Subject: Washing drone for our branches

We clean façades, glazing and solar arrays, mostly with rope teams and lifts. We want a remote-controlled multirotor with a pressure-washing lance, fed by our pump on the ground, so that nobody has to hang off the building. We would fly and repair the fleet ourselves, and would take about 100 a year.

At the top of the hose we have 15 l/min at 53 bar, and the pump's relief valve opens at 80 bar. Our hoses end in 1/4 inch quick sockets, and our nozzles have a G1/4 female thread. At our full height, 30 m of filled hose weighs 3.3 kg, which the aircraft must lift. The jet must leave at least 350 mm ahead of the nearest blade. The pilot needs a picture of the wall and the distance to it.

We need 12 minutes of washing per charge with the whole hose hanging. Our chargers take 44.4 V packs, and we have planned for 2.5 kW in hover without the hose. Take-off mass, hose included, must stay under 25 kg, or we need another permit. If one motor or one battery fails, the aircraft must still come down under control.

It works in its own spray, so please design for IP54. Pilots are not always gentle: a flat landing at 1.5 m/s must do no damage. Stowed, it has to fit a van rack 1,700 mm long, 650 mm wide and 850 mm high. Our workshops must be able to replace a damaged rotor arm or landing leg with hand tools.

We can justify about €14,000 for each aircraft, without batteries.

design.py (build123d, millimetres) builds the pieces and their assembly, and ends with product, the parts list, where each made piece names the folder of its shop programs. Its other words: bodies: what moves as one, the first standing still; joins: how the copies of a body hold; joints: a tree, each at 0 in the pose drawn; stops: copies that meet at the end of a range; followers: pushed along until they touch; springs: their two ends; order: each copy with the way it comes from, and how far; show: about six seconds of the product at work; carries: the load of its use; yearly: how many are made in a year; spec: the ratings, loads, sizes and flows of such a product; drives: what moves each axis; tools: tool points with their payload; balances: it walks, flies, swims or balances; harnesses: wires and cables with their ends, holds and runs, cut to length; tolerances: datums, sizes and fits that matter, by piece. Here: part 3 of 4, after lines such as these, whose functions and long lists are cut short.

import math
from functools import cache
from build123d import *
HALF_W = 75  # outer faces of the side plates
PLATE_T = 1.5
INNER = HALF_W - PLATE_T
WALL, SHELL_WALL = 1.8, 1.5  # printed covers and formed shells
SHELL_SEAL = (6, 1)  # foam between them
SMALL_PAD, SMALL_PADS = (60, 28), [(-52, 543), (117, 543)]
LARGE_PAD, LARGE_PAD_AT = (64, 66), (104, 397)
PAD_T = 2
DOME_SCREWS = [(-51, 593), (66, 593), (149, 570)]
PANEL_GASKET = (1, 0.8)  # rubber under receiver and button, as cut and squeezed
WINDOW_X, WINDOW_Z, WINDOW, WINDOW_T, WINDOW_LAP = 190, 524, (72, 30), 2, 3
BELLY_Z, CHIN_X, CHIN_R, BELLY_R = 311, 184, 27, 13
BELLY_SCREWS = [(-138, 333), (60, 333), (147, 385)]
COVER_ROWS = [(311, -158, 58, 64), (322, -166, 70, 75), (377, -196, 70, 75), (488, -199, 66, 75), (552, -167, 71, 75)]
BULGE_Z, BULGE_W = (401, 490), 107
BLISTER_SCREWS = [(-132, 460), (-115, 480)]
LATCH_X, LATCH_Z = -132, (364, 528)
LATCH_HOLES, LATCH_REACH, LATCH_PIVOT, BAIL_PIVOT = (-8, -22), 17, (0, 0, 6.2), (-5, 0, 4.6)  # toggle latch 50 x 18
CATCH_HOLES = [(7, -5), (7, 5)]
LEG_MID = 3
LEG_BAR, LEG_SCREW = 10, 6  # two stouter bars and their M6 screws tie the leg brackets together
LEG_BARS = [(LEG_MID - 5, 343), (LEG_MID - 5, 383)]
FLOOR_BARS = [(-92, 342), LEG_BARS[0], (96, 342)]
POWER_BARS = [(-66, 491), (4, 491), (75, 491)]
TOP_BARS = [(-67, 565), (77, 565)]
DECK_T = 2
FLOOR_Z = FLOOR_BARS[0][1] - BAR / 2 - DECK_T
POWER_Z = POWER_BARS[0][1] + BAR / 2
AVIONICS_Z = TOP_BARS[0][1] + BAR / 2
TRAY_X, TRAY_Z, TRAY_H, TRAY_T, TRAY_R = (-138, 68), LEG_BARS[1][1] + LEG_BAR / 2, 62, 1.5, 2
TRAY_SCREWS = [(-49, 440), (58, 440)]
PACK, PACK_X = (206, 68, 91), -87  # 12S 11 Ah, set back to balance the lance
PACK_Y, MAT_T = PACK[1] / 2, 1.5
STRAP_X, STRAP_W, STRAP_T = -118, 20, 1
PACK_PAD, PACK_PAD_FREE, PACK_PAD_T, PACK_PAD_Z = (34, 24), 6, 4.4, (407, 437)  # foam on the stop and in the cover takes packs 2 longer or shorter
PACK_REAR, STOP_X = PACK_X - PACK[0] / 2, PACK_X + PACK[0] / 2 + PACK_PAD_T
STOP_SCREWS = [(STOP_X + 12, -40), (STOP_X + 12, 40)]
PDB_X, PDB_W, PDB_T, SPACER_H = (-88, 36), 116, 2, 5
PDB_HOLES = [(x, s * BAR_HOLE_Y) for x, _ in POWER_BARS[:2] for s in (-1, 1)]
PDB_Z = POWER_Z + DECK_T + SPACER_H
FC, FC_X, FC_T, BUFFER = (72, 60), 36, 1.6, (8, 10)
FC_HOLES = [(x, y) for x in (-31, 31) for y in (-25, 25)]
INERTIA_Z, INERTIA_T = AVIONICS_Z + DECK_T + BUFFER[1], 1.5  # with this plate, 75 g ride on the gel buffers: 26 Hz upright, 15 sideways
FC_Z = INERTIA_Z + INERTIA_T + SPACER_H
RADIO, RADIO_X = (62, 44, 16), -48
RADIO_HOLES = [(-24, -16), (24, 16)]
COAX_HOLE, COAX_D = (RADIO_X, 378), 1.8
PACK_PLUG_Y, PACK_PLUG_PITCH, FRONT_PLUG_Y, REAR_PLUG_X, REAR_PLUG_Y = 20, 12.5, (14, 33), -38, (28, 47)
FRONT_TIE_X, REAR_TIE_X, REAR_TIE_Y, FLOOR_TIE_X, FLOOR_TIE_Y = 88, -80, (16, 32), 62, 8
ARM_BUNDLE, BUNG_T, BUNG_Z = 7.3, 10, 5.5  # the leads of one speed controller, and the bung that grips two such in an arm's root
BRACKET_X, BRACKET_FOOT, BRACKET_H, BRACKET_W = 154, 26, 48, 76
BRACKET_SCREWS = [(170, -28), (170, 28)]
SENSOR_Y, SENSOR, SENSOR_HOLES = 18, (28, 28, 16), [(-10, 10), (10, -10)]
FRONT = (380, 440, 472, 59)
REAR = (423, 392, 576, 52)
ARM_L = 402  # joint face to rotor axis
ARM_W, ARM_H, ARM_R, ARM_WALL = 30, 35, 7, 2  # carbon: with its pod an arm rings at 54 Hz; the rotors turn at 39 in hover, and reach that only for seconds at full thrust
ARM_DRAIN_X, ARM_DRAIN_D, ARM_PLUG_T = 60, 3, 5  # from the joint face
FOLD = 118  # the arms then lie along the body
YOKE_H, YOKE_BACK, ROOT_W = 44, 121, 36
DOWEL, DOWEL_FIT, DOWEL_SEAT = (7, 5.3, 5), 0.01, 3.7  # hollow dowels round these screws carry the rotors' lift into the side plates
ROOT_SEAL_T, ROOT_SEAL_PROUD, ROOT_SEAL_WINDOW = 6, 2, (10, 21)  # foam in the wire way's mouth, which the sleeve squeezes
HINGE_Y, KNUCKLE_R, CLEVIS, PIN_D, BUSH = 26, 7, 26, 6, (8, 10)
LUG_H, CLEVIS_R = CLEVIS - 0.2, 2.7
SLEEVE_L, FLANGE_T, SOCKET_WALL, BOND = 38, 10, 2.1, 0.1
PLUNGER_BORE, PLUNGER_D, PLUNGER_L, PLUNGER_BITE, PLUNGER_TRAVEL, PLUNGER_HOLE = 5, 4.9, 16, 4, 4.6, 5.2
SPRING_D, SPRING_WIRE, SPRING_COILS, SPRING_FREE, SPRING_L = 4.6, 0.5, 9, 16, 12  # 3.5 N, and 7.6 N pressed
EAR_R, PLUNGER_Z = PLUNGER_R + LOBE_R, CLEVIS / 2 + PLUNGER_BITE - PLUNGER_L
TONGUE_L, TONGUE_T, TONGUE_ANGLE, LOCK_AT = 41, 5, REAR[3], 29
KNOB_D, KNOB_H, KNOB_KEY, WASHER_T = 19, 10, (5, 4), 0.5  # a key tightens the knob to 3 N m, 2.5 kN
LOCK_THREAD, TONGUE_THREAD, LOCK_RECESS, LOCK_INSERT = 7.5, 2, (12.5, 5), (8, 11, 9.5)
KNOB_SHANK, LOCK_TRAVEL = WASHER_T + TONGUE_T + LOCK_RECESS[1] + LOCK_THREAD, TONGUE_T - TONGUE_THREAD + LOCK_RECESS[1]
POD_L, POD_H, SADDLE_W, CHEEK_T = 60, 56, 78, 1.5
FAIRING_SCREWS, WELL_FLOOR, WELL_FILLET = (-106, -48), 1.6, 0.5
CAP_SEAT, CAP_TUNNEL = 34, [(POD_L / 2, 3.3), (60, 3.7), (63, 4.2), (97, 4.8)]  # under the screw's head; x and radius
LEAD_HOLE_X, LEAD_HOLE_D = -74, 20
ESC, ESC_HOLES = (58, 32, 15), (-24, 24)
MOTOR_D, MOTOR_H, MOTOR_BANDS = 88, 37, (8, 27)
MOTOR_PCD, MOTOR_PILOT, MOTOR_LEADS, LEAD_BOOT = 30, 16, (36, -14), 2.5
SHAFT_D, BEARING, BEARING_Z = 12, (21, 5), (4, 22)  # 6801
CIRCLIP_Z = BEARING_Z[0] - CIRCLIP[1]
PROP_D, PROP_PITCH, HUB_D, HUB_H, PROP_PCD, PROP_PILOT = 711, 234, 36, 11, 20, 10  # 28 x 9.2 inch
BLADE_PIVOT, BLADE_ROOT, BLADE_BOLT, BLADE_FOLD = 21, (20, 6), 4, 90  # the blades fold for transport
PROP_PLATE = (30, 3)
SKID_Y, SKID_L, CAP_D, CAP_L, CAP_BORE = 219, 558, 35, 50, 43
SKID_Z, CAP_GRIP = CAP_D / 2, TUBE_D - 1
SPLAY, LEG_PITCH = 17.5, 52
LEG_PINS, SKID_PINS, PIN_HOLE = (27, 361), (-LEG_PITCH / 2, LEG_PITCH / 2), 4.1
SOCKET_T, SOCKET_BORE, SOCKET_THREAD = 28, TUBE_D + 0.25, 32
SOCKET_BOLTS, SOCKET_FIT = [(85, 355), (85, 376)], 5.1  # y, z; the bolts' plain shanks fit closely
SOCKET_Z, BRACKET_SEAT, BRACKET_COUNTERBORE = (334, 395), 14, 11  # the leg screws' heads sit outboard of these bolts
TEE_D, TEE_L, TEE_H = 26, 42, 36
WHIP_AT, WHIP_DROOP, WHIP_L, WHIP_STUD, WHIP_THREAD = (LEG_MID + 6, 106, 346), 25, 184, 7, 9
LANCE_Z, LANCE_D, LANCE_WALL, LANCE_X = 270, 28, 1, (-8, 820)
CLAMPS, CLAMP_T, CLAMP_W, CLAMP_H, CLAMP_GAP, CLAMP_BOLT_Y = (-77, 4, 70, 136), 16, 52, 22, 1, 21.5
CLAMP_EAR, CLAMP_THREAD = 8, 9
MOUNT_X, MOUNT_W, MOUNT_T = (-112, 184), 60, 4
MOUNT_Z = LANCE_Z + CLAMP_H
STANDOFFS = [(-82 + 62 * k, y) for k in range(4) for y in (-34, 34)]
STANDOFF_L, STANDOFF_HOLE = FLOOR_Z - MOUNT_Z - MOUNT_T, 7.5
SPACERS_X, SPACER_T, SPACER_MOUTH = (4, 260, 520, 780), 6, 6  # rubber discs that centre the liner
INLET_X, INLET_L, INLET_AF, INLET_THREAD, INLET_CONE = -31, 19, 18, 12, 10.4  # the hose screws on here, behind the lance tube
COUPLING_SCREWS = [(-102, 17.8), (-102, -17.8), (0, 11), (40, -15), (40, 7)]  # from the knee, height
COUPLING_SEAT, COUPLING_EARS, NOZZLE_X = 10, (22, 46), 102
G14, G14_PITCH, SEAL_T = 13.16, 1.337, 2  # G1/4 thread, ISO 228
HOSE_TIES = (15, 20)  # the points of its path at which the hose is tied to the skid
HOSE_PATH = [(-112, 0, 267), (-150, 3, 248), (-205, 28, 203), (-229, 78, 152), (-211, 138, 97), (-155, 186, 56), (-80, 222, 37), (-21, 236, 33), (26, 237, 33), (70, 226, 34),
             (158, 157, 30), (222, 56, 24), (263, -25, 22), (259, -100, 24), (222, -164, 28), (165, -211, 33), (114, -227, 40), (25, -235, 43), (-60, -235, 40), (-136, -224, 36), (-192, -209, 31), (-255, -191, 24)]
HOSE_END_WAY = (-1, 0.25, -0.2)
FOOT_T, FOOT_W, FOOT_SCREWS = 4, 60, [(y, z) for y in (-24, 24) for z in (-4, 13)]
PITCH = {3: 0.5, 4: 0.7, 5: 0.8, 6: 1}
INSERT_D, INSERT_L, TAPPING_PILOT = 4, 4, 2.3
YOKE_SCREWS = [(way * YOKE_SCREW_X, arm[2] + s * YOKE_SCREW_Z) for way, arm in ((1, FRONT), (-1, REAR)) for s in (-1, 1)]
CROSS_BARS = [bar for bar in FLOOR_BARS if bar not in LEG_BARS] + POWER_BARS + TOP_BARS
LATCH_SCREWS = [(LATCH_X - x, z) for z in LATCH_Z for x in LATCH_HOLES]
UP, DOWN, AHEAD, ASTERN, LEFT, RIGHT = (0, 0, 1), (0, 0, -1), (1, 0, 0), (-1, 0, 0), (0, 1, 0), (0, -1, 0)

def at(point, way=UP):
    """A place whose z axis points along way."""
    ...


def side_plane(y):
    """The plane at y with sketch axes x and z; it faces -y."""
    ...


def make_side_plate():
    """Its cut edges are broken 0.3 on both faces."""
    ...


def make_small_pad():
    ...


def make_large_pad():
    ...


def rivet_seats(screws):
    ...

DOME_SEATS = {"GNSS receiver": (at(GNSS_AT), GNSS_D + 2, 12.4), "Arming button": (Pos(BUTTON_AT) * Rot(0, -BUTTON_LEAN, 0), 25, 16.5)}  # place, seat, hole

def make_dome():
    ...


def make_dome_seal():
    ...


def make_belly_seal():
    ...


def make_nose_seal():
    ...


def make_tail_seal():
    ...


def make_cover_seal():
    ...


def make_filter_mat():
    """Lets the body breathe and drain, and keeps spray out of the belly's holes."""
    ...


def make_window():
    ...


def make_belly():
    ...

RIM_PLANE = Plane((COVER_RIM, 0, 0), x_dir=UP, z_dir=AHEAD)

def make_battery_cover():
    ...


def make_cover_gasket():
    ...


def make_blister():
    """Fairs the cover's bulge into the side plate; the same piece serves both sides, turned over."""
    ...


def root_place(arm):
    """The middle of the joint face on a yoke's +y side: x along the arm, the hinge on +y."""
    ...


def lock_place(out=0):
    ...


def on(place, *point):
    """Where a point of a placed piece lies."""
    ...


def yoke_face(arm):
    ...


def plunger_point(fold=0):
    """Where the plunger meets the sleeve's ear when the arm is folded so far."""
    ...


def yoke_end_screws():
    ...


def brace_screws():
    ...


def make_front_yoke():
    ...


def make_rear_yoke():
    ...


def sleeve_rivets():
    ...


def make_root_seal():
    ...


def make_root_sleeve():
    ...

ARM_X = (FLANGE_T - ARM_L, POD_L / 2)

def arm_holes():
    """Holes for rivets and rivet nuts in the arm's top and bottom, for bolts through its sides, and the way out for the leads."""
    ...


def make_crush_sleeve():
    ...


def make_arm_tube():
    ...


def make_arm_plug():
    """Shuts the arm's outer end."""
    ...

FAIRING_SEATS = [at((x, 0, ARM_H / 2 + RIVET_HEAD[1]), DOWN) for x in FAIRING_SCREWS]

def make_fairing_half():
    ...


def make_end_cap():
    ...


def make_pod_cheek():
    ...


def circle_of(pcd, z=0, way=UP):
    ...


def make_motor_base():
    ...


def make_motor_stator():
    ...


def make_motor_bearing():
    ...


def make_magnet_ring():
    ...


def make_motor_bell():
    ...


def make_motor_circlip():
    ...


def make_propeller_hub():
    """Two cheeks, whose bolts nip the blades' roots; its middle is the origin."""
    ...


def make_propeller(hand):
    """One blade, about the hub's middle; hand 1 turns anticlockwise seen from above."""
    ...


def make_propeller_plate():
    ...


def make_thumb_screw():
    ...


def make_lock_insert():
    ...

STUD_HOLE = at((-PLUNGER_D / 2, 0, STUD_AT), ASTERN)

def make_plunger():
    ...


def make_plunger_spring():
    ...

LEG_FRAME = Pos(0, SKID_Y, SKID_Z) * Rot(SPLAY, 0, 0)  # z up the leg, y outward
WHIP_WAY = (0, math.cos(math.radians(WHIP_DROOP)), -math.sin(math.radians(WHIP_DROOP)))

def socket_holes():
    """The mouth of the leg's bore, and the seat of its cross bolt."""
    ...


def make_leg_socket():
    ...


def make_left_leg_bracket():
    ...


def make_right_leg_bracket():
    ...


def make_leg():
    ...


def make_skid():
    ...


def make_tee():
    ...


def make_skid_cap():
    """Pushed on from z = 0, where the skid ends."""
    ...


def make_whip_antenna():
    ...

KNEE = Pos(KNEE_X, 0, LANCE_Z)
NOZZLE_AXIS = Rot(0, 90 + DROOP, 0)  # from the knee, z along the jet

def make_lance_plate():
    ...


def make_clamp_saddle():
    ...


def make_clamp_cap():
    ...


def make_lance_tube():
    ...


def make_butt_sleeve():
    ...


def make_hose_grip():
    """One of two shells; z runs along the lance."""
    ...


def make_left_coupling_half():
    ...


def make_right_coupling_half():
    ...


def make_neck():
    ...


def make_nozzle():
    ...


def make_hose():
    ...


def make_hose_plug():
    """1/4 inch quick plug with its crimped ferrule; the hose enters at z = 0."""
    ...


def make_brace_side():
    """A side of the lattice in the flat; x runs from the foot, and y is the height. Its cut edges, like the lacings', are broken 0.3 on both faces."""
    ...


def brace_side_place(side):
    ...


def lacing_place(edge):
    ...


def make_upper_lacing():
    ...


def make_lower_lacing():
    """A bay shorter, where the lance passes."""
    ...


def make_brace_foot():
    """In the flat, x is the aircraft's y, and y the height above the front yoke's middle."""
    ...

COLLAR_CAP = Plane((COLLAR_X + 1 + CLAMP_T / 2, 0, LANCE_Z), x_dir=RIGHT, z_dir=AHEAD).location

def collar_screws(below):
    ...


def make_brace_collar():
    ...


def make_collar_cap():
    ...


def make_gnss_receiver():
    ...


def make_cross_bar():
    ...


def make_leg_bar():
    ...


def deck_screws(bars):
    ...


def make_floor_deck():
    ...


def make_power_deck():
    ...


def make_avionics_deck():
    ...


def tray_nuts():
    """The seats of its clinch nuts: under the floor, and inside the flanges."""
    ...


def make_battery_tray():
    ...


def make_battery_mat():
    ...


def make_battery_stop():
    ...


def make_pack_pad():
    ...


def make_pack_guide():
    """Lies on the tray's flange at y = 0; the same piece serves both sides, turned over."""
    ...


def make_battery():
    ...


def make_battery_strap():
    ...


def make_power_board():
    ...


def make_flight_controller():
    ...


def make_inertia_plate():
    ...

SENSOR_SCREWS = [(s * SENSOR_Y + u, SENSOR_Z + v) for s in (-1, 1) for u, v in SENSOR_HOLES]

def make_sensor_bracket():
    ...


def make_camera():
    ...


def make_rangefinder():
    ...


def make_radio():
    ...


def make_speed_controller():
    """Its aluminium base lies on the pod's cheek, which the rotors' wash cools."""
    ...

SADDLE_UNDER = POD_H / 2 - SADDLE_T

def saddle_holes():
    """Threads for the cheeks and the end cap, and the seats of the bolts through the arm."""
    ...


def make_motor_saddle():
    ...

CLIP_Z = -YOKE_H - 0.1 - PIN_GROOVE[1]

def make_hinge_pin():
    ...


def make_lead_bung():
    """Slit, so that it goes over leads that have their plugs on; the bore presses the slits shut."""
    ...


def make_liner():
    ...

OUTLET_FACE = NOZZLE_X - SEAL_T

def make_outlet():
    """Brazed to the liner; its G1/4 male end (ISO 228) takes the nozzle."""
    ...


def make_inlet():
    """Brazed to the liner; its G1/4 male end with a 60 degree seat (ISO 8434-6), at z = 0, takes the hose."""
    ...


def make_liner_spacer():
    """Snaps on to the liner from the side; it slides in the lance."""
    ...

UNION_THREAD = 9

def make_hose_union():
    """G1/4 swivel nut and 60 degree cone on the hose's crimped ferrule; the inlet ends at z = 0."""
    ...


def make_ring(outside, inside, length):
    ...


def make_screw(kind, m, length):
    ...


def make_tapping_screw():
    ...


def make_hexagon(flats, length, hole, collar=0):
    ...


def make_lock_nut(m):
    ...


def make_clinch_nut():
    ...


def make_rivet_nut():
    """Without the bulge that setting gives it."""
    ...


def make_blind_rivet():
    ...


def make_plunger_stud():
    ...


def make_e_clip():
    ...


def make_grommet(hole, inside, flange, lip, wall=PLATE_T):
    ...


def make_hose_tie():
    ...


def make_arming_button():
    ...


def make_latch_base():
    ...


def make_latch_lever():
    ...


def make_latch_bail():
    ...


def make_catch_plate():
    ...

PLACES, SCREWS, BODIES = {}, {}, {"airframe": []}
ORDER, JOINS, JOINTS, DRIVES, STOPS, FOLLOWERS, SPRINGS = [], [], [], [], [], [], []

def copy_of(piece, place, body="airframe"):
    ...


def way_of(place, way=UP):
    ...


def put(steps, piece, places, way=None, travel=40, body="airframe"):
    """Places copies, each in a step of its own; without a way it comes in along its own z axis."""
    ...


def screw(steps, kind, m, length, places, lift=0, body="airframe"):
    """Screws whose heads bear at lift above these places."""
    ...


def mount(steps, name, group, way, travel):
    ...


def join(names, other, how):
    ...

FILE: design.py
def on_sides(points, y=HALF_W, sides=(-1, 1)):
    return [at((x, s * y, z), (0, s, 0)) for s in sides for x, z in points]


def level(points, z, way=UP):
    return [at((x, y, z), way) for x, y in points]


HOME = Location()
YOKES = {"front": Pos(0, 0, FRONT[2]), "rear": Pos(0, 0, REAR[2]) * Rot(0, 0, 180)}
SIDES = {"right": -1, "left": 1}
LATCHES = [Plane((LATCH_X, s * HALF_W, z), x_dir=ASTERN, z_dir=(0, s, 0)).location for s in (-1, 1) for z in LATCH_Z]
BAY_Z = TRAY_Z + TRAY_T
PACK_Z = BAY_Z + MAT_T
SENSORS = {name: Plane((BRACKET_X + TRAY_T, s * SENSOR_Y, WINDOW_Z), x_dir=LEFT, z_dir=AHEAD).location for name, s in (("Camera", -1), ("Rangefinder", 1))}


def pack_pads(x, z, way):
    return [Plane((x, s * PACK_Y, z), x_dir=LEFT, z_dir=way).location for s in (-1, 1)]


def build_frame():
    for side, s in SIDES.items():
        plate, = put(group := [], "Side plate", [side_plane(s * INNER + PLATE_T * (s > 0)).location])
        join(put(group, "Clinch nut", [p * Rot(180, 0, 0) for p in on_sides(LATCH_SCREWS, INNER, [s])], travel=5), plate, "press")
        past_lugs = [(0, s * 10, 0), (2, 0, 0), (0, s * 20, 0), (-2, 0, 0), (0, s * 30, 0)]
        ORDER.extend([{"group": f"{side} side", "steps": group}, {"put": [f"@{side} side"], "path": past_lugs}])
        if s < 0:
            for end, seal, faces, way in (("front", "Nose seal", (0, 180), (80, 0, 0)), ("rear", "Tail seal", (0,), (0, 0, 80))):
                yoke, = put(group := [], f"{end.title()} yoke", [YOKES[end]])
                join(put(group, seal, [Pos(YOKES[end].position) * Rot(a, 0, 0) * Pos(0, 0, YOKE_H / 2) for a in faces], travel=10), yoke, "glue")
                join(put(group, "Hollow dowel", [YOKES[end] * p * Pos(0, 0, -DOWEL_SEAT) for p in yoke_end_screws()], travel=8), yoke, "press")
                ORDER.extend([{"group": f"{end} yoke", "steps": group}, {"put": [f"@{end} yoke"], "path": [(0, PLATE_T, 0), way]}])
            put(ORDER, "Cross bar", [Pos(x, 0, z) for x, z in CROSS_BARS], LEFT)
            put(ORDER, "Leg bar", [Pos(x, 0, z) for x, z in LEG_BARS], LEFT)
            tray, = put(group := [], "Battery tray", [Pos(0, 0, TRAY_Z)])
            join(put(group, "Clinch nut", [Pos(0, 0, TRAY_Z) * p for p in tray_nuts()], travel=5), tray, "press")
            stop, = put(group, "Battery stop", [Pos(0, 0, BAY_Z)])
            join(put(group, "Pack pad", pack_pads(STOP_X, PACK_PAD_Z[0], ASTERN), travel=10), stop, "glue")
            for e in (-1, 1):
                join(put(group, "Pack guide", [Pos(0, e * (INNER - TRAY_T), TRAY_SCREWS[0][1]) * Rot(90 - 90 * e, 0, 0)], (0, -e, 0), 10), tray, "glue")
            screw(group, "Button", 3, 6, level(STOP_SCREWS, BAY_Z + 3))
            join(put(group, "Battery mat", [Pos(0, 0, BAY_Z)], travel=70), tray, "glue")
            mount(ORDER, "tray", group, LEFT, 160)
        screw(ORDER, "Button", 5, 16, on_sides(YOKE_SCREWS, sides=[s]))
        screw(ORDER, "Button", 4, 10, on_sides(CROSS_BARS, sides=[s]))
        screw(ORDER, "Button", 3, 5, on_sides(TRAY_SCREWS, sides=[s]))
        put(ORDER, "Blister", [Pos(0, 0, sum(BULGE_Z) / 2) * Rot(90 - 90 * s, 0, 0)], (0, s, 0))
        put(ORDER, "Tapping screw", [p * Rot(180, 0, 0) for p in on_sides(BLISTER_SCREWS, INNER, [s])], travel=12)
        face = side_plane(s * HALF_W + PAD_T * (s > 0)).location
        join(put(ORDER, "Small pad", [face * Pos(*p) for p in SMALL_PADS], (0, s, 0), 10) + put(ORDER, "Large pad", [face * Pos(*LARGE_PAD_AT)], (0, s, 0), 10), plate, "glue")
        join(put(ORDER, "Grommet", on_sides([COAX_HOLE], sides=[s]), travel=8), plate, "snap")


def build_avionics():
    put(group := [], "Floor deck", [Pos(0, 0, FLOOR_Z)])
    put(group, "Standoff", level(STANDOFFS, FLOOR_Z, DOWN))
    screw(group, "Button", 3, 8, level(STANDOFFS, FLOOR_Z + DECK_T))
    put(group, "Radio", [Pos(RADIO_X, 0, FLOOR_Z + DECK_T)])
    screw(group, "Button", 3, 5, level([(RADIO_X + x, y) for x, y in RADIO_HOLES], FLOOR_Z, DOWN))
    mount(ORDER, "floor", group, DOWN, 50)
    screw(ORDER, "Button", 3, 8, level(deck_screws(FLOOR_BARS), FLOOR_Z, DOWN))

    put(ORDER, "Power deck", [Pos(0, 0, POWER_Z)], ASTERN, 300)
    screw(ORDER, "Button", 3, 8, level(deck_screws(POWER_BARS[2:]), POWER_Z + DECK_T))
    put(ORDER, "Board spacer", level(PDB_HOLES, POWER_Z + DECK_T), travel=10)
    ORDER.append({"put": [copy_of("Power board", Pos(0, 0, PDB_Z))], "path": [(0, 0, 5), (-240, 0, 0)]})
    screw(ORDER, "Button", 3, 16, level(PDB_HOLES, PDB_Z + PDB_T))

    feet = [(FC_X + x, y) for x, y in FC_HOLES]
    put(group := [], "Avionics deck", [Pos(0, 0, AVIONICS_Z)])
    put(group, "Buffer", level(feet, AVIONICS_Z + DECK_T))
    screw(group, "Button", 3, 5, level(feet, AVIONICS_Z, DOWN))
    put(group, "Inertia plate", [Pos(FC_X, 0, INERTIA_Z)])
    put(group, "Board spacer", level(feet, INERTIA_Z + INERTIA_T), travel=10)
    put(group, "Flight controller", [Pos(FC_X, 0, FC_Z)])
    screw(group, "Button", 3, 12, level(feet, FC_Z + FC_T))
    mount(ORDER, "avionics", group, UP, 50)
    screw(ORDER, "Button", 3, 8, level(deck_screws(TOP_BARS), AVIONICS_Z + DECK_T))

    seat = YOKES["front"] * Pos(0, 0, YOKE_H / 2)
    put(ORDER, "Sensor bracket", [seat], travel=110)
    screw(ORDER, "Button", 3, 5, [seat * Pos(x, y, TRAY_T) for x, y in BRACKET_SCREWS])
    for name, place in SENSORS.items():
        put(ORDER, name, [place])
    screw(ORDER, "Button", 3, 5, [seat * at((BRACKET_X, y, z), ASTERN) for y, z in SENSOR_SCREWS])

def build_gear(side):
    s = SIDES[side]
    gear = Pos(LEG_MID, 0, 0) * Rot(0, 0, 90 - 90 * s)
    legs = [gear * Pos(e * LEG_PITCH / 2, 0, 0) for e in (-1, 1)]
    skid = gear * LEG_FRAME * Rot(0, 90, 0)
    along, down = way_of(gear, AHEAD), way_of(gear * LEG_FRAME, DOWN)
    put(group := [], f"{side.title()} leg bracket", [Pos(LEG_MID, 0, 0)])
    sockets = [put(group, "Leg socket", [leg], along * e)[0] for e, leg in zip((-1, 1), legs)]
    span = (LEG_PITCH + SOCKET_T) / 2
    screw(group, "Cap", 5, 90, [at((LEG_MID - span, s * y, z), ASTERN) for y, z in SOCKET_BOLTS])
    put(group, "Lock nut M5", [at((LEG_MID + span, s * y, z), AHEAD) for y, z in SOCKET_BOLTS])
    for leg, socket in zip(legs, sockets):
        join(put(group, "Leg", [leg * LEG_FRAME], down), socket, "glue")
    screw(group, "Button", 4, 30, [leg * socket_holes()[1] for leg in legs])
    put(group, "Tee", [leg * LEG_FRAME for leg in legs], down)
    tube, = put(group, "Skid", [skid], along, SKID_L)
    pins = [leg * LEG_FRAME * at((0, TEE_D / 2 + 0.5, z), LEFT) for leg in legs for z in (0, LEG_PINS[0])]
    screw(group, "Button", 4, 35, pins)
    put(group, "Lock nut M4", [p * at((0, 0, -TEE_D - 1), DOWN) for p in pins])
    for piece, e in (("Red skid cap", -s), ("Black skid cap", s)):
        join(put(group, piece, [skid * at((0, 0, e * SKID_L / 2), (0, 0, e))], travel=50), tube, "press")
    mount(ORDER, f"{side} gear", group, (0, s, 0), 60)
    screw(ORDER, "Cap", LEG_SCREW, 25, on_sides(LEG_BARS, HALF_W + BRACKET_SEAT, [s]))
    put(ORDER, "Whip antenna", [whip_place(s)], travel=10)


def whip_place(s):
    return at((WHIP_AT[0], s * WHIP_AT[1], WHIP_AT[2]), (0, s * WHIP_WAY[1], WHIP_WAY[2]))


# Each arm: its yoke, whether its root sleeve is turned over, the upper rotor's hand, and where the upper and the lower blades point
ARMS = {"front right": ("front", True, 1, -18, -40), "front left": ("front", False, -1, -87, 21),
        "rear right": ("rear", False, -1, -90, 47), "rear left": ("rear", True, 1, -86, -68)}


def arm_frames(name):
    """The root sleeve's place, and the pod's."""
    end, over = ARMS[name][:2]
    root = YOKES[end] * Rot(180 * over, 0, 0) * root_place(FRONT if end == "front" else REAR)
    return root, root * Pos(ARM_L, 0, 0) * Rot(180 * over, 0, 0)


# For transport each pair of blades is folded to point so far from its arm's outer end, toward the hinge's side; the front arms fold first
STOWED = {("front", "upper"): 186, ("front", "lower"): 186, ("rear", "upper"): 180, ("rear", "lower"): 0}
PRESETS = {name: {} for name in ARMS}
ESC_PLACE = Plane((0, SADDLE_W / 2, 0), x_dir=AHEAD, z_dir=RIGHT).location
ROTORS = []


def build_arm(name):
    end, _, hand, *blades = ARMS[name]
    root, pod = arm_frames(name)
    body, out, yoke = f"{name} arm", way_of(pod, AHEAD), f"{end.title()} yoke-1"
    halves = [pod, pod * Rot(180, 0, 0)]
    tube, = put(group := [], "Arm tube", [pod], body=body)
    _, nuts, crossings, exits = arm_holes()
    join(put(group, "Rivet nut", [pod * p for p in nuts], travel=10, body=body), tube, "crimp")
    join(put(group, "Crush sleeve", [pod * p * Pos(0, 0, -ARM_W / 2) for p in crossings], body=body), tube, "glue")
    join(put(group, "Arm plug", [pod * Plane.YZ.offset(ARM_X[1] - ARM_PLUG_T).location], travel=10, body=body), tube, "glue")
    sleeve, = put(group, "Root sleeve", [root], -out, body=body)
    join([tube], sleeve, "glue")
    join(put(group, "Blind rivet", [root * p for p in sleeve_rivets()], travel=10, body=body), tube, "stake")
    cheeks, _, bolts = saddle_holes()
    for half, tier, turn, angle in zip(halves, ("upper", "lower"), (hand, -hand), blades):
        rotor, motor = f"{name} {tier} rotor", half * Pos(0, 0, POD_H / 2)
        put(drive := [], "Motor saddle", [half], body=body)
        fixed = [copy_of("Motor base", motor, body), copy_of("Motor stator", motor, body), *(copy_of("Motor bearing", motor * Pos(0, 0, z), body) for z in BEARING_Z)]
        moving = [copy_of("Motor bell", motor, rotor), copy_of("Magnet ring", motor, rotor), copy_of("Motor circlip", motor * Pos(0, 0, CIRCLIP_Z), rotor)]
        bell = motor * Rot(0, 0, way_of(motor).Z * (angle - math.degrees(math.atan2(out.Y, out.X))))
        PLACES["Motor bell"][-1] = bell
        drive.append({"put": fixed + moving, "from": way_of(motor), "travel": 20})
        screw(drive, "Cap", 4, 10, [half * p for p in circle_of(MOTOR_PCD, SADDLE_UNDER, DOWN)], body=body)
        mount(group, f"{name} {tier} drive", drive, way_of(motor), 40)
        screw(group, "Button", 4, 40, [half * p for p in bolts], body=body)
        JOINTS.append({"name": rotor, "type": "hinge", "on": body, "moves": rotor, "at": on(motor, 0, 0, 14), "axis": (0, 0, turn)})
        DRIVES.append({"joint": rotor, "by": [fixed[0], moving[0]], "rated": 1.35, "peak": 2.2, "speed": 3270 * 6})
        ROTORS.append({"name": rotor, "arm": name, "tier": tier, "half": half, "bell": bell, "turn": turn, "motor": fixed[0],
                       "stowed": math.degrees(math.atan2(out.Y, out.X)) + way_of(root).Z * STOWED[end, tier] - angle})
    for half, rotor in zip(halves, ROTORS[-2:]):
        seat = half * ESC_PLACE
        put(cheek := [], "Pod cheek", [seat * Pos(0, 0, -CHEEK_T)], body=body)
        rotor["esc"], = put(cheek, "Speed controller", [seat], body=body)
        screw(cheek, "Button", 3, 5, [seat * at((x, 0, -CHEEK_T), DOWN) for x in ESC_HOLES], body=body)
        mount(group, f"{name} {rotor['tier']} cheek", cheek, way_of(seat, DOWN), 30)
    screw(group, "Button", 3, 8, [half * p for half in halves for p in cheeks], CHEEK_T, body)
    # The leads are drawn through the arm with their plugs on; the slit grommets and the bung then go over them
    join(put(group, "Arm grommet", [half * p for half in halves for p in exits], travel=10, body=body), tube, "snap")
    join(put(group, "Lead bung", [root * Plane.YZ.offset(FLANGE_T - BUNG_T).location], -out, body=body), sleeve, "press")

    knuckle = at(on(root, 0, HINGE_Y, 0))
    join(put(ORDER, "Hinge bush", [knuckle * Rot(a, 0, 0) * Pos(0, 0, LUG_H / 2 - BUSH[1]) for a in (0, 180)], travel=25), yoke, "press")
    put(ORDER, "Lock insert", [root * lock_place(-LOCK_RECESS[1])], travel=20)
    join(put(ORDER, "Root seal", [root * Plane.YZ.offset(ROOT_SEAL_PROUD - ROOT_SEAL_T).location], travel=20), yoke, "glue")
    mount(ORDER, body, group, out, 60)
    pin, = put(ORDER, "Hinge pin", [knuckle * Pos(0, 0, YOKE_H / 2)], travel=50, body=body)
    clip = Plane(on(knuckle, 0, 0, YOKE_H / 2 + CLIP_Z + 0.05), x_dir=-out, z_dir=UP).location
    join(put(ORDER, "E clip", [clip], out, 12, body), pin, "snap")

    catch, seat = f"{name} catch", Pos(on(root, plunger_point())) * Rot(0, 0, 180 * (end == "rear")) * Pos(0, 0, PLUNGER_Z)
    spring, = put(ORDER, "Plunger spring", [seat * Pos(0, 0, -SPRING_L)])
    plunger, = put(ORDER, "Plunger", [seat], body=catch)
    stud, = put(ORDER, "Plunger stud", [seat * STUD_HOLE * Pos(0, 0, 0.5 - PLUNGER_D)], travel=10, body=catch)
    join([stud], plunger, "press")
    SPRINGS.append({"copy": spring, "from": ["airframe", on(seat, 0, 0, -SPRING_L)], "to": [catch, seat.position]})
    JOINTS.append({"name": catch, "type": "slide", "on": "airframe", "moves": catch, "at": on(seat, 0, 0, PLUNGER_L / 2), "axis": DOWN, "range": [0, PLUNGER_TRAVEL]})
    STOPS.extend({"joint": catch, "at": travel, "between": [stud, yoke]} for travel in (0, PLUNGER_TRAVEL))

    put(ORDER, "Wave washer", [root * lock_place(TONGUE_T)], travel=20, body=f"{name} lock")
    # Eight turns take the screw out of the yoke's insert; it then hangs in the tongue with its washer, and goes with the arm
    lock, undone = root * lock_place(TONGUE_T + WASHER_T), 360 * LOCK_TRAVEL / PITCH[6]
    put(ORDER, "Thumb screw", [lock], travel=20, body=f"{name} lock")
    JOINTS.append({"name": f"{name} lock", "type": "screw", "on": "airframe", "moves": f"{name} lock", "at": lock.position, "axis": way_of(lock), "pitch": PITCH[6], "range": [0, undone], "comes_out": True})
    PRESETS[name] |= {f"{name} lock": undone, catch: PLUNGER_TRAVEL}
    JOINTS.insert(0, {"name": f"{name} fold", "type": "hinge", "on": "airframe", "moves": body, "at": knuckle.position, "axis": way_of(root), "range": [0, FOLD], "after": PRESETS[name],
                      "holds_by": [plunger, sleeve]})
    STOPS.extend({"joint": f"{name} fold", "at": angle, "between": [sleeve, yoke]} for angle in (0, FOLD))


def close_pod(name):
    body, pod = f"{name} arm", arm_frames(name)[1]
    halves = [pod, pod * Rot(180, 0, 0)]
    for half in halves:
        fairing = copy_of("Fairing half", half, body)
        ORDER.append({"put": [fairing], "path": [way_of(half, (-20, 0, 0)), way_of(half, (0, 0, 40))]})
        screw(ORDER, "Button", 3, 10, [half * Pos(p.position) for p in FAIRING_SEATS], WELL_FLOOR, body)
    put(ORDER, "End cap", [pod], way_of(pod, AHEAD), 50, body)
    screw(ORDER, "Cap", 3, 40, [half * saddle_holes()[1][0] for half in halves], CAP_SEAT, body)


def build_shells():
    for piece, screws, way in (("Belly", BELLY_SCREWS, DOWN), ("Dome", DOME_SCREWS, UP)):
        shell, = put(group := [], piece, [HOME])
        join(put(group, "Rivet nut", rivet_seats(screws), travel=10), shell, "crimp")
        for s in (-1, 1):
            join(put(group, f"{piece} seal", [side_plane(s * INNER + SHELL_SEAL[1] * (s < 0)).location], (0, s, 0), 10), shell, "glue")
        if piece == "Belly":
            join(put(group, "Filter mat", [Pos(0, 0, BELLY_Z + SHELL_WALL)]), shell, "glue")
        else:
            join(put(group, "Window", [Plane((WINDOW_X, 0, WINDOW_Z), x_dir=LEFT, z_dir=AHEAD).location]), shell, "glue")
            for (unit, (seat, *_)), short in zip(DOME_SEATS.items(), ("Receiver", "Button")):
                put(group, f"{short} gasket", [seat], travel=10)
                put(group, unit, [seat * Pos(0, 0, PANEL_GASKET[1])])
                put(group, f"{short} nut", [seat * at((0, 0, -SHELL_WALL), DOWN)], travel=30)
        mount(ORDER, piece.lower(), group, way, 170)
        screw(ORDER, "Button", 3, 12, on_sides(screws))


def build_brace():
    foot, = put(group := [], "Brace foot", [YOKES["front"] * Plane.YZ.offset(yoke_face(FRONT)).location])
    sides = [put(group, "Brace side", [brace_side_place(s)], AHEAD)[0] for s in (-1, 1)]
    others = put(group, "Upper lacing", [lacing_place(2)]) + put(group, "Lower lacing", [lacing_place(1)], DOWN) + put(group, "Brace collar", [HOME], AHEAD)
    for side in sides:
        join([foot, *others], side, "weld")
    mount(ORDER, "brace", group, AHEAD, 40)
    screw(ORDER, "Cap", 4, 12, [YOKES["front"] * p for p in brace_screws()], FOOT_T)  # tightened once the collar is clamped


def build_lance():
    axis, jet, inlet = Pos(0, 0, LANCE_Z) * Rot(0, 90, 0), KNEE * NOZZLE_AXIS, at((INLET_X, 0, LANCE_Z), AHEAD)
    put(group := [], "Lance plate", [Pos(0, 0, MOUNT_Z)])
    bolts = [(x, s * CLAMP_BOLT_Y) for x in CLAMPS for s in (-1, 1)]
    saddles = put(group, "Clamp saddle", [Plane((x, 0, LANCE_Z), x_dir=LEFT, z_dir=AHEAD).location for x in CLAMPS], DOWN)
    screw(group, "Button", 3, 10, level(bolts, MOUNT_Z + MOUNT_T))
    mount(ORDER, "lance mount", group, DOWN, 40)
    screw(ORDER, "Button", 3, 10, level(STANDOFFS, MOUNT_Z, DOWN))

    tube, = put(lance := [], "Lance tube", [axis])
    butt, = put(lance, "Butt sleeve", [axis], ASTERN, 260)
    join([butt], tube, "glue")
    liner, = put(group := [], "Liner", [KNEE])
    outlet, = put(group, "Outlet", [jet])
    join([outlet, *put(group, "Inlet", [inlet], ASTERN)], liner, "solder")  # silver-brazed by torch
    join(put(group, "Liner spacer", [Plane((x, 0, LANCE_Z), x_dir=UP, z_dir=ASTERN).location for x in SPACERS_X], DOWN, 20), liner, "snap")
    mount(lance, "water line", group, AHEAD, 890)
    halves = put(lance, "Left coupling half", [KNEE], LEFT) + put(lance, "Right coupling half", [KNEE], RIGHT)
    for held in (tube, outlet, *put(lance, "Neck", [jet], travel=70)):
        join(halves, held, "clamp")
    put(lance, "Lock nut M3", [KNEE * Plane((x, COUPLING_SEAT, z), x_dir=AHEAD, z_dir=LEFT).location for x, z in COUPLING_SCREWS], travel=20)
    screw(lance, "Button", 3, 25, [KNEE * at((x, 0, z), RIGHT) for x, z in COUPLING_SCREWS], COUPLING_SEAT)
    put(lance, "Bonded seal", [jet * Pos(0, 0, OUTLET_FACE)])
    put(lance, "Nozzle", [jet * Pos(0, 0, NOZZLE_X)])
    mount(ORDER, "lance", lance, DOWN, 60)
    caps = [Plane((x, 0, LANCE_Z), x_dir=RIGHT, z_dir=AHEAD).location for x in CLAMPS]
    join(saddles[1:] + put(ORDER, "Clamp cap", caps[1:], DOWN), butt, "clamp")
    join(["Brace collar-1", *put(ORDER, "Collar cap", [COLLAR_CAP], DOWN)], tube, "clamp")
    screw(ORDER, "Cap", 3, 16, level(bolts[2:], LANCE_Z - CLAMP_EAR, DOWN) + collar_screws(CLAMP_EAR))

    # The hose comes with both ends crimped on; its nut is tightened in the open between the first two clamps, and the grip then closes over it
    hose, ends = copy_of("Hose", HOME), [copy_of("Hose union", inlet), copy_of("Hose plug", at(HOSE_PATH[-1], HOSE_END_WAY))]
    ORDER.append({"put": [hose, *ends], "from": ASTERN, "travel": UNION_THREAD + 1})
    join(ends, hose, "crimp")
    ORDER.append({"put": [copy_of("Hose grip", axis * Rot(0, 0, 90))], "turn": {"at": inlet.position, "axis": AHEAD, "angle": 180}, "from": DOWN, "travel": 30})
    join(put(ORDER, "Hose grip", [axis * Rot(0, 0, -90)], DOWN, 30), hose, "clamp")
    put(ORDER, "Clamp cap", caps[:1], DOWN)
    screw(ORDER, "Cap", 3, 16, level(bolts[:2], LANCE_Z - CLAMP_EAR, DOWN))
    for x, y, z in (HOSE_PATH[k] for k in HOSE_TIES):
        tie = copy_of("Hose tie", Plane((x, -SKID_Y, SKID_Z), x_dir=(0, y + SKID_Y, z - SKID_Z), z_dir=AHEAD).location)
        ORDER.append({"put": [tie], "in_place": "tied"})
        JOINS.extend([[tie, "Skid-1", "tie"], [tie, hose, "tie"]])


def ready_for_flight():
    packs = put(ORDER, "Battery", [Pos(PACK_X, s * PACK_Y, PACK_Z) for s in (-1, 1)], ASTERN, 220)
    ORDER.append({"put": [strap := copy_of("Battery strap", Pos(STRAP_X, 0, TRAY_Z))], "in_place": "wound"})
    JOINS.extend([strap, other, "tie"] for other in packs)
    cover, = put(group := [], "Battery cover", [HOME])
    catches = [latch * Pos(LATCH_REACH, 0, 0) for latch in LATCHES]
    seats = [catch * Pos(x, y, 0) for catch in catches for x, y in CATCH_HOLES]
    join(put(group, "Insert", seats, travel=6), cover, "press")  # set with heat
    hooks = put(group, "Catch plate", catches, travel=10)
    heads = screw(group, "Button", 3, 5, seats, 1)
    join(put(group, "Cover gasket", [RIM_PLANE.location]), cover, "glue")
    join(put(group, "Pack pad", pack_pads(PACK_REAR - PACK_PAD_T, PACK_PAD_Z[1], AHEAD), travel=70), cover, "glue")
    join(put(group, "Cover seal", [Pos(0, 0, COVER_ROWS[-1][0])], travel=10), cover, "glue")
    mount(ORDER, "cover", group, ASTERN, 60)
    # The latches are screwed on with their levers raised; shut, they stay past centre against 150 N from the firm gasket and 60 N from the packs' pads
    for k, (latch, hook) in enumerate(zip(LATCHES, hooks), 1):
        unit = [copy_of("Latch base", latch), copy_of("Latch lever", latch, f"lever {k}"), copy_of("Latch bail", latch, f"bail {k}")]
        ORDER.append({"put": unit, "path": [way_of(latch, (3.5, 0, 0)), way_of(latch, (0, 0, 20))]})
        screw(ORDER, "Button", 3, 4, [latch * Pos(x, 0, 1) for x in LATCH_HOLES])
        JOINTS.append({"name": f"lever {k}", "type": "hinge", "on": "airframe", "moves": f"lever {k}", "at": on(latch, LATCH_PIVOT), "axis": way_of(latch, LEFT), "range": [0, 130], "holds_by": "hand"})
        JOINTS.append({"name": f"bail {k}", "type": "hinge", "on": f"lever {k}", "moves": f"bail {k}", "at": on(latch, BAIL_PIVOT), "axis": way_of(latch, RIGHT), "range": [-10, 120]})
        FOLLOWERS.append({"joint": f"bail {k}", "between": [f"Latch bail-{k}", hook, *heads[2 * k - 2:2 * k]], "toward": -1})


def fit_propeller(rotor):
    name, seat, hand = rotor["name"], rotor["bell"] * Pos(0, 0, MOTOR_H), "CCW" if rotor["turn"] > 0 else "CW"
    middle = seat * Pos(0, 0, HUB_H / 2)
    unit, parked = [copy_of(f"Propeller hub {hand}", middle, name)], rotor["stowed"] % 180 - 90
    PRESETS[rotor["arm"]][name] = rotor["turn"] * parked
    for k in (0, 1):
        blade, place = f"{name} blade {k + 1}", middle * Rot(180 * (rotor["tier"] == "lower"), 0, 180 * k)
        unit.append(copy_of(f"Propeller {hand}", place, blade))
        JOINTS.append({"name": blade, "type": "hinge", "on": name, "moves": blade, "at": on(place, BLADE_PIVOT, 0, 0), "axis": UP, "range": [-BLADE_FOLD, BLADE_FOLD], "holds_by": [unit[0], unit[-1]]})
        PRESETS[rotor["arm"]][blade] = round((rotor["stowed"] - parked - 180 * k + 180) % 360 - 180)
    ORDER.append({"put": unit, "from": way_of(seat), "travel": 15})
    put(ORDER, "Propeller plate", [seat * Pos(0, 0, HUB_H)], travel=10, body=name)
    screw(ORDER, "Button", 3, 20, [seat * p for p in circle_of(PROP_PCD, HUB_H + PROP_PLATE[1])], body=name)


build_frame()
build_avionics()
for side_name in SIDES:
    build_gear(side_name)
for arm_name in ARMS:
    build_arm(arm_name)
for arm_name in ARMS:
    close_pod(arm_name)
build_shells()
build_brace()
build_lance()
ready_for_flight()
for each_rotor in ROTORS:
    fit_propeller(each_rotor)
for side_name in SIDES:
    PRESETS[f"front {side_name}"] |= PRESETS[f"rear {side_name}"]
    PRESETS[f"rear {side_name}"] |= PRESETS[f"front {side_name}"] | {f"front {side_name} fold": FOLD}


# ================================================================ wiring
# VBAT, 44.4 V: two packs in parallel, each through its own shunt: 28 A each in hover, 84 A for seconds at full thrust. Either alone holds the hover, 56 A, or 69 A under the whole riser hose,
# on AWG6 silicone (91 A) and an AS150 plug (90 A) behind its 80 A fuse. A pack's own protection board reads its thermistor, and its switch closes only on a dead bus
# or one within 0.5 V of its cells. The flight controller does not take off, or lands, unless both packs give current.
# +5VA and +5VB, set to 5.4 V: two fused converters on the power board; either carries the 1.7 A of the avionics. +3V3: regulator on the flight controller, 0.2 A.
# +5VR (radio and camera, 1 A) and +5VS (satellite receiver and rangefinder, 0.35 A) leave the flight controller through diodes and self-resetting fuses, and arrive at 4.85 to 4.95 V.
# Each motor turns 2350 rpm on 12 A in hover. Its speed controller limits it to 24 A, which is 3270 rpm and 21 A from the bus: 70 % of its 30 A fuse, on AWG14 silicone (29 A).
# The motors have no brakes or encoders: the controllers sense and brake them through the windings.
# Satellite receiver, radio and rangefinder: a serial port of the flight controller each, with 5 V. Camera: 5 V and video on the radio.
# Arming button: only an input of the processor. Held for two seconds on the ground, it lets the pilot start the motors by radio from a distance; in flight it is ignored.
VOLTS, HOVER_AMPS, RAIL_VOLTS = 44.4, 7, 5.4
SUPPLY_PINS = ["+5VA", "+5VA", "+5VB", "+5VB", "AMPS1", "AMPS2", "VOLTS", "GND", "GND"]
THROTTLE_PINS = [f"ESC{k}" for k in range(1, 9)] + ["GND", "GND"]
RADIO_PINS, RANGE_PINS = ["+5VR", "+5VR", "RADIO_OUT", "RADIO_IN", "GND", "GND"], ["+5VS", "RANGE_OUT", "RANGE_IN", "GND"]
GNSS_PINS, ARMING_PINS, CAMERA_PINS = ["+5VS", "GNSS_OUT", "GNSS_IN", "SCL", "SDA", "GND"], ["BUTTON", "GND"], ["+5VR", "VIDEO", "GND"]
HARNESSES = []


def outlet_y(rotor):
    end, side = rotor["arm"].split()
    return SIDES[side] * (FRONT_PLUG_Y if end == "front" else REAR_PLUG_Y)[rotor["tier"] == "lower"]


def socket(copy, by, place, point, out=UP, row=LEFT, **words):
    """An end on a bought unit, given in the unit's own frame."""
    return {"on": copy, "by": by, "at": on(place, point), "out": way_of(place, out), "row": way_of(place, row), **words}


def power_board(number, **words):
    return {"board": "Power board-1", "ref": f"J{number}", **words}


def controller(number):
    return {"board": "Flight controller-1", "ref": f"J{number}", "keyed": "labelled with its unit"}


def wire_rotor(k, rotor):
    half, esc, y = rotor["half"], rotor["half"] * ESC_PLACE, outlet_y(rotor)
    root, rise = arm_frames(rotor["arm"])[0], BUNG_Z * (1 if rotor["tier"] == "lower" else -1)

    def in_arm(x):
        return on(root, x, 0, 0) + Vector(0, 0, rise)

    if rotor["arm"].startswith("front"):
        tie = {"tie": "Power deck-1", "at": (FRONT_TIE_X, y, POWER_Z + DECK_T + ARM_BUNDLE / 2), "along": AHEAD}
        climb, slack = [], [(108, y, 486), (118, y, 461.5), in_arm(-50)]
    else:
        y = math.copysign(REAR_TIE_Y[rise > 0], y)
        tie = {"tie": "Avionics deck-1", "at": (REAR_TIE_X, y, AVIONICS_Z + DECK_T + ARM_BUNDLE / 2), "along": ASTERN}
        climb, slack = [(-45, y, 565), (-60, y, 578)], [(-100, y, 587), (-120, y, 609), in_arm(-42)]
    late, bench = {"keyed": "labelled with the motor's number", "after": f"Thumb screw-{k // 2 + 1}"}, f"@{rotor['arm']} lower cheek"
    power, signal, fold, arm = ARM_LEADS[rotor["arm"].split()[0], rotor["tier"]]
    HARNESSES.append({
        "name": f"{rotor['arm']} {rotor['tier']} supply", "after": bench,
        "ends": {"power": power_board(3 + k, **late), "signal": power_board(11 + k, **late),
                 "esc": socket(rotor["esc"], "lead", esc, (-ESC[0] / 2, 0, ESC[2] - 4), ASTERN, pitch=3.8)},
        "holds": {"tie": tie | {"after": late["after"]}, "bung": {"by": (bung := f"Lead bung-{k // 2 + 1}"), "after": bung, "at": in_arm(FLANGE_T - BUNG_T / 2), "along": way_of(root, AHEAD)}},
        "runs": [["power", power, *climb, "tie", fold, *slack, "bung"], {"via": ["signal", signal, *climb[:1], "tie"], "cover": "twisted"},
                 {"via": ["bung", arm, *(on(half, LEAD_HOLE_X + x, y, 0) for x, y in ((-40, 6), (-16, 7), (0, 14), (16, 22))), "esc"], "cover": "braid"}],
        "wires": [["GND", "power.1", "esc.1", "AWG14 silicone black", HOVER_AMPS], [f"VM{k + 1}", "power.2", "esc.4", "AWG14 silicone red", HOVER_AMPS],
                  [THROTTLE_PINS[k], "signal.1", "esc.3", "AWG28 silicone white"], ["GND", "signal.2", "esc.2", "AWG28 silicone black"]]})
    HARNESSES.append({
        "name": f"{rotor['arm']} {rotor['tier']} phases", "after": f"Thumb screw-{k // 2 + 1}",
        "ends": {"motor": socket(rotor["motor"], "lead", half, (*MOTOR_LEADS, POD_H / 2 - LEAD_BOOT), DOWN, pitch=3.8), "esc": socket(rotor["esc"], "MR60", esc, (ESC[0] / 2, 0, ESC[2] / 2), AHEAD, keyed=late["keyed"])},
        "runs": [["motor", PHASE_LEADS, on(half, 48, -10, 8), on(half, 64, 10, 6), "esc"]],
        "wires": [[f"{phase}{k + 1}", f"motor.{pin}", f"esc.{pin}", f"AWG14 silicone {colour}", 15] for pin, (phase, colour) in enumerate(zip("UVW", ("yellow", "blue", "orange")), 1)]})


def pin_to_pin(name, after, a, b, nets, run, amps, holds=None):
    """A twisted signal cable whose two plugs have the same pin order."""
    colours = iter(("white", "yellow", "green", "blue", "orange", "violet", "grey", "brown"))
    wires = [[net, f"a.{pin}", f"b.{pin}", *((f"AWG26 silicone {'black' if net == 'GND' else 'red'}", amps) if net[0] == "+" or net == "GND" else (f"AWG28 silicone {next(colours)}",))] for pin, net in enumerate(nets, 1)]
    HARNESSES.append({"name": name, "after": after, "ends": {"a": a, "b": b}, "holds": holds or {}, "runs": [{"via": ["a", *run, "b"], "cover": "twisted"}], "wires": wires})


def wire_body():
    radio, top = Pos(RADIO_X, 0, FLOOR_Z + DECK_T), (0, SENSOR[1] / 2, SENSOR[2] / 2)
    ties = {s: {"floor": {"tie": "Floor deck-1", "at": (FLOOR_TIE_X, s * FLOOR_TIE_Y, FLOOR_Z + DECK_T + 1.2), "along": ASTERN}} for s in (-1, 1)}
    pin_to_pin("Controller supply", "@avionics", controller(1), power_board(19), SUPPLY_PINS, [95], 0.85)
    pin_to_pin("Throttles", "@avionics", controller(2), power_board(20), THROTTLE_PINS, [95], 0.05)
    pin_to_pin("Radio", "Rangefinder-1", controller(3), socket("Radio-1", "JST GH 6", radio, (22, -8, RADIO[2])), RADIO_PINS,
               [305, (108, -5, 560), (112, -5, 380), (94, -8, 352), "floor", 105, (0, -8, 368)], 1, ties[-1])
    pin_to_pin("Camera", "Rangefinder-1", socket("Camera-1", "JST GH 3", SENSORS["Camera"], top, LEFT, AHEAD), socket("Radio-1", "JST GH 3", radio, (22, 8, RADIO[2])), CAMERA_PINS,
               [295, (150, -10, 556), (132, 2, 530), (122, 4, 380), (94, 8, 352), "floor", 105, (0, 8, 368)], 0.2, ties[1])
    pin_to_pin("Rangefinder", "Rangefinder-1", controller(4), socket("Rangefinder-1", "JST GH 4", SENSORS["Rangefinder"], top, LEFT, AHEAD), RANGE_PINS, [120], 0.15)
    pin_to_pin("Satellite receiver", "@avionics", controller(5), socket("GNSS receiver-1", "JST GH 6", PLACES["GNSS receiver"][0], (0, 0, -12), DOWN), GNSS_PINS, [150], 0.2)
    pin_to_pin("Arming button", "@avionics", controller(6), socket("Arming button-1", "JST GH 2", PLACES["Arming button"][0], (0, 0, -26), DOWN), ARMING_PINS, [155], 0.01)
    for k, (side, s) in enumerate(SIDES.items(), 1):
        pack = socket(f"Battery-{k}", "lead", HOME, (PACK_REAR + 20, s * PACK_PLUG_Y, PACK_Z + PACK[2]), pitch=PACK_PLUG_PITCH)
        HARNESSES.append({"name": f"{side} pack", "after": "Battery strap-1", "ends": {"pack": pack, "plug": power_board(k, keyed="either pack suits either plug")}, "runs": [["pack", PACK_LEADS, "plug"]],
                          "wires": [["GND", "pack.1", "plug.1", "AWG6 silicone black", 8 * HOVER_AMPS], [f"PACK{k}", "pack.2", "plug.2", "AWG6 silicone red", 8 * HOVER_AMPS]]})
        out = Vector(0, -s * WHIP_WAY[2], WHIP_WAY[1])
        whip = socket(f"Whip antenna-{k}", "lead", HOME, on(whip_place(s), 0, 0, 6) + out * 4.5, out, AHEAD)
        way = [(COAX_HOLE[0], s * y, COAX_HOLE[1]) for y in (INNER - 6, HALF_W + 5)] + [(-43, s * 97, 387), (-20, s * 110, 387), (2, s * 115, 370)]
        HARNESSES.append({"name": f"{side} antenna", "after": f"Whip antenna-{k}", "runs": [["radio", 212, *way, "whip"]], "cables": [{"kind": "coax RG178", "d": 1.8, "from": "radio", "to": "whip"}],
                          "ends": {"radio": socket("Radio-1", "SMA", radio, (0, s * 12, RADIO[2]), UP, AHEAD, fitted_in_place=True), "whip": whip}})


# Free lengths: plug to tie, throttle plug to tie, tie to arm root with the slack for folding, and along the arm
ARM_LEADS = {("front", "upper"): (38, 85, 190, 385), ("front", "lower"): (38, 85, 168, 385), ("rear", "upper"): (82, 112, 166, 385), ("rear", "lower"): (84, 112, 160, 385)}
PHASE_LEADS, PACK_LEADS = 90, 55
for number, each_rotor in enumerate(ROTORS):
    wire_rotor(number, each_rotor)
wire_body()


def copies(piece, shape):
    return [place * shape for place in PLACES[piece]]


if __name__ == "__main__":
    assembly = Compound(children=[
        *copies("Side plate", make_side_plate()),  # Side plate
        *copies("Clinch nut", make_clinch_nut()),  # Clinch nut
        *copies("Front yoke", make_front_yoke()),  # Front yoke
        *copies("Nose seal", make_nose_seal()),  # Nose seal
        *copies("Hollow dowel", make_ring(DOWEL[0] + DOWEL_FIT, *DOWEL[1:])),  # Hollow dowel
        *copies("Rear yoke", make_rear_yoke()),  # Rear yoke
        *copies("Tail seal", make_tail_seal()),  # Tail seal
        *copies("Cross bar", make_cross_bar()),  # Cross bar
        *copies("Leg bar", make_leg_bar()),  # Leg bar
        *copies("Battery tray", make_battery_tray()),  # Battery tray
        *copies("Battery stop", make_battery_stop()),  # Battery stop
        *copies("Pack pad", make_pack_pad()),  # Pack pad
        *copies("Pack guide", make_pack_guide()),  # Pack guide
        *copies("Battery mat", make_battery_mat()),  # Battery mat
        *copies("Blister", make_blister()),  # Blister
        *copies("Tapping screw", make_tapping_screw()),  # Tapping screw
        *copies("Small pad", make_small_pad()),  # Small pad
        *copies("Large pad", make_large_pad()),  # Large pad
        *copies("Grommet", make_grommet(6, COAX_D, 9, 1.5)),  # Grommet
        *copies("Floor deck", make_floor_deck()),  # Floor deck
        *copies("Standoff", make_hexagon(5.5, STANDOFF_L, 3)),  # Standoff
        *copies("Radio", make_radio()),  # Radio
        *copies("Power deck", make_power_deck()),  # Power deck
        *copies("Board spacer", make_ring(6, 3.2, SPACER_H)),  # Board spacer
        *copies("Power board", make_power_board()),  # Power board
        *copies("Avionics deck", make_avionics_deck()),  # Avionics deck
        *copies("Buffer", make_ring(BUFFER[0], 3, BUFFER[1])),  # Buffer
        *copies("Inertia plate", make_inertia_plate()),  # Inertia plate
        *copies("Flight controller", make_flight_controller()),  # Flight controller
        *copies("Sensor bracket", make_sensor_bracket()),  # Sensor bracket
        *copies("Camera", make_camera()),  # Camera
        *copies("Rangefinder", make_rangefinder()),  # Rangefinder
        *copies("Right leg bracket", make_right_leg_bracket()),  # Right leg bracket
        *copies("Leg socket", make_leg_socket()),  # Leg socket
        *copies("Lock nut M5", make_lock_nut(5)),  # Lock nut M5
        *copies("Leg", make_leg()),  # Leg
        *copies("Tee", make_tee()),  # Tee
        *copies("Skid", make_skid()),  # Skid
        *copies("Lock nut M4", make_lock_nut(4)),  # Lock nut M4
        *copies("Red skid cap", make_skid_cap()),  # Red skid cap
        *copies("Black skid cap", make_skid_cap()),  # Black skid cap
        *copies("Whip antenna", make_whip_antenna()),  # Whip antenna
        *copies("Left leg bracket", make_left_leg_bracket()),  # Left leg bracket
        *copies("Arm tube", make_arm_tube()),  # Arm tube
        *copies("Rivet nut", make_rivet_nut()),  # Rivet nut
        *copies("Crush sleeve", make_crush_sleeve()),  # Crush sleeve
        *copies("Arm plug", make_arm_plug()),  # Arm plug
        *copies("Arm grommet", make_grommet(LEAD_HOLE_D, 15, 25, 2, ARM_WALL)),  # Arm grommet
        *copies("Root sleeve", make_root_sleeve()),  # Root sleeve

        *copies("Lead bung", make_lead_bung()),  # Lead bung
        *copies("Blind rivet", make_blind_rivet()),  # Blind rivet
        *copies("Motor saddle", make_motor_saddle()),  # Motor saddle
        *copies("Motor base", make_motor_base()),  # Motor base
        *copies("Motor stator", make_motor_stator()),  # Motor stator
        *copies("Motor bearing", make_motor_bearing()),  # Motor bearing
        *copies("Motor bell", make_motor_bell()),  # Motor bell
        *copies("Magnet ring", make_magnet_ring()),  # Magnet ring
        *copies("Motor circlip", make_motor_circlip()),  # Motor circlip
        *copies("Pod cheek", make_pod_cheek()),  # Pod cheek
        *copies("Speed controller", make_speed_controller()),  # Speed controller
        *copies("Hinge bush", make_ring(BUSH[0], PIN_D, BUSH[1])),  # Hinge bush
        *copies("Lock insert", make_lock_insert()),  # Lock insert
        *copies("Root seal", make_root_seal()),  # Root seal
        *copies("Hinge pin", make_hinge_pin()),  # Hinge pin
        *copies("E clip", make_e_clip()),  # E clip
        *copies("Plunger spring", make_plunger_spring()),  # Plunger spring
        *copies("Plunger", make_plunger()),  # Plunger
        *copies("Plunger stud", make_plunger_stud()),  # Plunger stud
        *copies("Wave washer", make_ring(12, 6.4, WASHER_T)),  # Wave washer
        *copies("Thumb screw", make_thumb_screw()),  # Thumb screw
        *copies("Fairing half", make_fairing_half()),  # Fairing half
        *copies("End cap", make_end_cap()),  # End cap
        *copies("Belly", make_belly()),  # Belly
        *copies("Belly seal", make_belly_seal()),  # Belly seal
        *copies("Filter mat", make_filter_mat()),  # Filter mat
        *copies("Dome", make_dome()),  # Dome
        *copies("Dome seal", make_dome_seal()),  # Dome seal
        *copies("Window", make_window()),  # Window
        *copies("Receiver gasket", make_ring(24, 12, PANEL_GASKET[0])),  # Receiver gasket
        *copies("GNSS receiver", make_gnss_receiver()),  # GNSS receiver
        *copies("Receiver nut", make_hexagon(18, 6, 12)),  # Receiver nut
        *copies("Button gasket", make_ring(20, 16, PANEL_GASKET[0])),  # Button gasket
        *copies("Arming button", make_arming_button()),  # Arming button
        *copies("Button nut", make_hexagon(18, 3, 16)),  # Button nut
        *copies("Brace foot", make_brace_foot()),  # Brace foot
        *copies("Brace side", make_brace_side()),  # Brace side
        *copies("Upper lacing", make_upper_lacing()),  # Upper lacing
        *copies("Lower lacing", make_lower_lacing()),  # Lower lacing
        *copies("Brace collar", make_brace_collar()),  # Brace collar
        *copies("Lance plate", make_lance_plate()),  # Lance plate
        *copies("Clamp saddle", make_clamp_saddle()),  # Clamp saddle
        *copies("Lance tube", make_lance_tube()),  # Lance tube
        *copies("Butt sleeve", make_butt_sleeve()),  # Butt sleeve
        *copies("Liner", make_liner()),  # Liner
        *copies("Outlet", make_outlet()),  # Outlet
        *copies("Inlet", make_inlet()),  # Inlet
        *copies("Liner spacer", make_liner_spacer()),  # Liner spacer
        *copies("Hose union", make_hose_union()),  # Hose union
        *copies("Left coupling half", make_left_coupling_half()),  # Left coupling half
        *copies("Right coupling half", make_right_coupling_half()),  # Right coupling half
        *copies("Neck", make_neck()),  # Neck
        *copies("Lock nut M3", make_lock_nut(3)),  # Lock nut M3
        *copies("Bonded seal", make_ring(20.57, 13.74, SEAL_T)),  # Bonded seal
        *copies("Nozzle", make_nozzle()),  # Nozzle
        *copies("Hose grip", make_hose_grip()),  # Hose grip
        *copies("Clamp cap", make_clamp_cap()),  # Clamp cap
        *copies("Collar cap", make_collar_cap()),  # Collar cap
        *copies("Hose", make_hose()),  # Hose
        *copies("Hose plug", make_hose_plug()),  # Hose plug
        *copies("Hose tie", make_hose_tie()),  # Hose tie
        *copies("Battery", make_battery()),  # Battery
        *copies("Battery strap", make_battery_strap()),  # Battery strap
        *copies("Battery cover", make_battery_cover()),  # Battery cover
        *copies("Insert", make_ring(INSERT_D, 3, -INSERT_L)),  # Insert
        *copies("Catch plate", make_catch_plate()),  # Catch plate
        *copies("Cover gasket", make_cover_gasket()),  # Cover gasket
        *copies("Cover seal", make_cover_seal()),  # Cover seal
        *copies("Latch base", make_latch_base()),  # Latch base
        *copies("Latch lever", make_latch_lever()),  # Latch lever
        *copies("Latch bail", make_latch_bail()),  # Latch bail
        *copies("Propeller hub CCW", make_propeller_hub()),  # Propeller hub CCW
        *copies("Propeller hub CW", make_propeller_hub()),  # Propeller hub CW
        *copies("Propeller CCW", make_propeller(1)),  # Propeller CCW
        *copies("Propeller plate", make_propeller_plate()),  # Propeller plate
        *copies("Propeller CW", make_propeller(-1)),  # Propeller CW
        *copies("Button screw M3x4", make_screw("Button", 3, 4)),  # Button screw M3x4
        *copies("Button screw M3x5", make_screw("Button", 3, 5)),  # Button screw M3x5
        *copies("Button screw M3x6", make_screw("Button", 3, 6)),  # Button screw M3x6
        *copies("Button screw M3x8", make_screw("Button", 3, 8)),  # Button screw M3x8
        *copies("Button screw M3x10", make_screw("Button", 3, 10)),  # Button screw M3x10
        *copies("Button screw M3x12", make_screw("Button", 3, 12)),  # Button screw M3x12
        *copies("Button screw M3x16", make_screw("Button", 3, 16)),  # Button screw M3x16
        *copies("Button screw M3x20", make_screw("Button", 3, 20)),  # Button screw M3x20
        *copies("Button screw M3x25", make_screw("Button", 3, 25)),  # Button screw M3x25
        *copies("Button screw M4x10", make_screw("Button", 4, 10)),  # Button screw M4x10
        *copies("Button screw M4x30", make_screw("Button", 4, 30)),  # Button screw M4x30
        *copies("Button screw M4x35", make_screw("Button", 4, 35)),  # Button screw M4x35
        *copies("Button screw M4x40", make_screw("Button", 4, 40)),  # Button screw M4x40
        *copies("Button screw M5x16", make_screw("Button", 5, 16)),  # Button screw M5x16
        *copies("Cap screw M3x16", make_screw("Cap", 3, 16)),  # Cap screw M3x16
        *copies("Cap screw M3x40", make_screw("Cap", 3, 40)),  # Cap screw M3x40
        *copies("Cap screw M4x10", make_screw("Cap", 4, 10)),  # Cap screw M4x10
        *copies("Cap screw M4x12", make_screw("Cap", 4, 12)),  # Cap screw M4x12
